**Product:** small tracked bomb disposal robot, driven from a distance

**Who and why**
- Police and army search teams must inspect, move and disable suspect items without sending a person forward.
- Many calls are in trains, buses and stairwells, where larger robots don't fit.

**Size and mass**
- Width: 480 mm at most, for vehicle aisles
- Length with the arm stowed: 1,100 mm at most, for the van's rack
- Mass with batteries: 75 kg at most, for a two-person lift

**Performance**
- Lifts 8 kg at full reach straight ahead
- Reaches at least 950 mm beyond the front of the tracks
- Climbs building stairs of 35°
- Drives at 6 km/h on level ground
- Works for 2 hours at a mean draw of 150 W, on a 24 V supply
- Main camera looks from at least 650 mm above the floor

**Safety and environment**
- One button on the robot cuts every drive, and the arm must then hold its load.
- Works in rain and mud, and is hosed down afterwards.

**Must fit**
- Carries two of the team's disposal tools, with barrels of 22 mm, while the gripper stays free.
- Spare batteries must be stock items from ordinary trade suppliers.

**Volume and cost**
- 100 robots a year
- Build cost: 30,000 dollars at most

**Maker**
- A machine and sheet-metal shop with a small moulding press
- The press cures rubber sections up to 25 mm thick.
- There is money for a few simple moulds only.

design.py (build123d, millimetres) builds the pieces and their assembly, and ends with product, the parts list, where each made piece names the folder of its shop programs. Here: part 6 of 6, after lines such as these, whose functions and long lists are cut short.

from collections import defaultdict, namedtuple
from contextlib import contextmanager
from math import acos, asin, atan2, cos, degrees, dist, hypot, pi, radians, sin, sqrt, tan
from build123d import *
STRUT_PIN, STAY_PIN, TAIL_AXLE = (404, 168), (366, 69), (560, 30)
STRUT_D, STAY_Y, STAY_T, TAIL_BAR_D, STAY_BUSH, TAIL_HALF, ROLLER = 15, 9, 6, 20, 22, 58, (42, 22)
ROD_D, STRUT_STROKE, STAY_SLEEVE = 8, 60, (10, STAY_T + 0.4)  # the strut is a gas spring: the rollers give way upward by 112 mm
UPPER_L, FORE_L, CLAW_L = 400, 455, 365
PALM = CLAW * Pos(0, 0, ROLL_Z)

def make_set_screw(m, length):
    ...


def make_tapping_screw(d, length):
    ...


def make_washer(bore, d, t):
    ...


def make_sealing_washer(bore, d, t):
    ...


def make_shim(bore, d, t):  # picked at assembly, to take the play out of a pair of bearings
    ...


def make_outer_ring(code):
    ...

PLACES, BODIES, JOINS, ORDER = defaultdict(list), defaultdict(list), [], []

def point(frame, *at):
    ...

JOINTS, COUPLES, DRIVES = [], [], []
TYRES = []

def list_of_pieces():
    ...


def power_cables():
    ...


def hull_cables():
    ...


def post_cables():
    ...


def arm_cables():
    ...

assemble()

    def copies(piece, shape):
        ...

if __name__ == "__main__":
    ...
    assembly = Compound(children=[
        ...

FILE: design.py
        *copies("Outer ring 608", make_outer_ring("608")),  # Outer ring 608
        *copies("Sealing washer 6.2x11x1", make_sealing_washer(6.2, 11, 1)),  # Sealing washer 6.2x11x1
        *copies("Set screw M4x5", make_set_screw(4, 5)),  # Set screw M4x5
        *copies("Set screw M3x3", make_set_screw(3, 3)),  # Set screw M3x3
        *copies("Shim 20x28x0.5", make_shim(20, 28, 0.5)),  # Shim 20x28x0.5
        *copies("Shim 20x28x2", make_shim(20, 28, 2)),  # Shim 20x28x2
        *copies("Shim 25x35x0.5", make_shim(25, 35, 0.5)),  # Shim 25x35x0.5
        *copies("Shim 30x37x1", make_shim(30, 37, 1)),  # Shim 30x37x1
        *copies("Tapping screw 4.8x25", make_tapping_screw(4.8, 25)),  # Tapping screw 4.8x25
        *copies("Washer 5.3x10x1", make_washer(5.3, 10, 1)),  # Washer 5.3x10x1
        *copies("Washer 6.4x18x1.6", make_washer(6.4, 18, 1.6)),  # Washer 6.4x18x1.6
        *copies("Washer 8.4x24x2", make_washer(8.4, 24, 2)),  # Washer 8.4x24x2
    ])

    product = {
        "name": "Tracked bomb disposal robot",
        "yearly": 100,
        "pieces": list_of_pieces(),
        "bodies": BODIES,
        "joins": JOINS,
        "joints": JOINTS,
        "couples": COUPLES,
        "drives": DRIVES,
        "stops": [{"joint": joint, "at": at, "between": between} for at in (0, 90)
                  for joint, between in (("post", ["Camera ledge-1", "Post bracket-1"]), ("antenna", ["Antenna knuckle-1", "Antenna stand-1"]))]
                 + [{"joint": "tail rod", "at": at, "between": ["Tail rod-1", "Tail strut-1"]} for at in (0, STRUT_STROKE)],
        "loops": [{"between": ["tail rod", "tail"], "at": [TAIL_AXLE[0], STAY_Y + STAY_T / 2, TAIL_AXLE[1]], "axis": [0, 1, 0]}],
        "rolls": {"along": [-1, 0, 0], "wheels": TYRES},
        "tools": [{"on": "Fingertip-1", "at": point(PALM, CLAW_L - 50, 0, 0), "payload_kg": 8}],  # at full reach ahead; abeam the narrow hull allows it only closer in
        # Rails
        #   24 V battery: two 12 V 18 Ah blocks in series, with an 80 A fuse between them and all terminals under a shroud; through the pack's plug and socket, 70 A fuse, 10 mm2 leads.
        #     The pack is lifted out and charged by its plug in the open; nothing charges it in the hull. The stern sockets carry only the bus (service) and bus and video (tether).
        #   24 V drives: from the contactor, 60 A, to both traction drivers (6 mm2). 24 V arm: from there through the 20 A fuse (2.5 mm2) to the turret's board, and by the slip ring to the other three (1.5 mm2).
        #   24 V branches, fused on each joint board: claw 2 A (F1), tools 1 A (F2), brake 1 A (F3). 12 V, 10 mA, made there for the gate drivers of its synchronous bridge; an amplifier reads each leg's shunt.
        #   24 V logic: the 10 A fuse beside the main one, F1 (5 A) and the key switch, 2 A. 24 V run: behind the stop button, 0.7 A, for the contactor's coil (Q1), pan and tilt; so the button cuts every drive and the tools.
        #   12 V, 2 A, from U1 of the main board: radio and five cameras, the arm's two behind F2 (1 A). 5 V, 0.5 A, made on each board: controller, RS-485, encoder, video buffer and tilt sensor.
        # Loads
        #   Traction motors (25 A, 70 A peak): the driver on the opposite wall, three 6 mm2 leads each, and a 4 mm cable for brake and Hall encoder; RS-485 from the main board.
        #   Turret motor (3 A) and its multi-turn absolute encoder, which gives the turret's angle: joint board on the hull's floor, two 3 mm cables.
        #   Shoulder motor (7 A, limited to 10 A): joint board on the left hanger, 5 mm cable; its encoder on the lift shaft, 3 mm cable.
        #   Elbow and wrist motors (4.5 A, 6 A peak): joint boards in upper arm and forearm, 4 mm cables; ring encoders, 2.5 mm cables.
        #   Spring brakes of shoulder, elbow and wrist (0.25 A): each a 2.5 mm cable of its own from plug J7 of its motor's board, switched by Q1.
        #   Two 5 mm cables go from board to board, through guard, duct and shoulder shaft and a slack loop in the elbow's fork: power (2 x 1.5 mm2, ETFE) and bus (6 x 0.14 mm2: 12 V, RS-485, two video lines).
        #   Roll and grip servos (0.8 A each, drivers and encoders built in; the roll's driver also lifts its spring brake, 0.1 A): the forearm board's claw plug, 4 mm cable through the wrist shaft; the grip behind the capsule slip ring, 2 mm cable.
        #   Disposal tools: one lead each from the firing module on the tool plate (0.5 A); it hangs on the forearm board's tools plug by a 3 mm cable, and is armed by its key and over the bus.
        #   Pan and tilt servos (0.25 A each), zoom and rear cameras, radio: sockets on the switch panel. Nose camera: main board.
        #     The head's 5 mm cable crosses the post's hinge on its axis, and the pan in a service loop from a clip on the antenna arm to the head's socket, in which it is potted; in the loop its cores lie loose in braided sleeve.
        #   Claw and aiming cameras: the forearm's board. The claw's two cables lie on the wrist's axis, so its 300 degrees only twist them; there and in the shoulder their cores lie loose in braided sleeve.
        #   Key switch and stop button: plugs J2 (3 pins) and J3 (4 pins) of the main board; the battery's has 2. Tilt sensor: U7 on that board. There is no fan: the drivers cool into the hull's walls.
        "cables": power_cables() + hull_cables() + post_cables() + arm_cables(),
        "order": ORDER,
        "show": [
            {"move": {"roll": 250, "pan": 40}, "seconds": 1},
            {"move": {"shoulder": 100, "elbow": -70, "wrist": 215, "pan": 0, "tilt": -35}, "seconds": 1.6},
            {"move": {"grip": 32, "claw roll": 90}, "seconds": 0.7},
            {"move": {"grip": 8}, "seconds": 0.5},
            {"move": {"shoulder": 60, "elbow": -85, "turret": 60, "pan": 35, "tilt": 0}, "seconds": 1.4},
            {"move": {"claw roll": 270, "wrist": 170}, "seconds": 0.9},
        ],
        "spec": {"grams": 68000, "size": [None, 432, None], "volts": 24, "watts": 150, "run_hours": 2},  # watts: the mean draw on a mission
    }
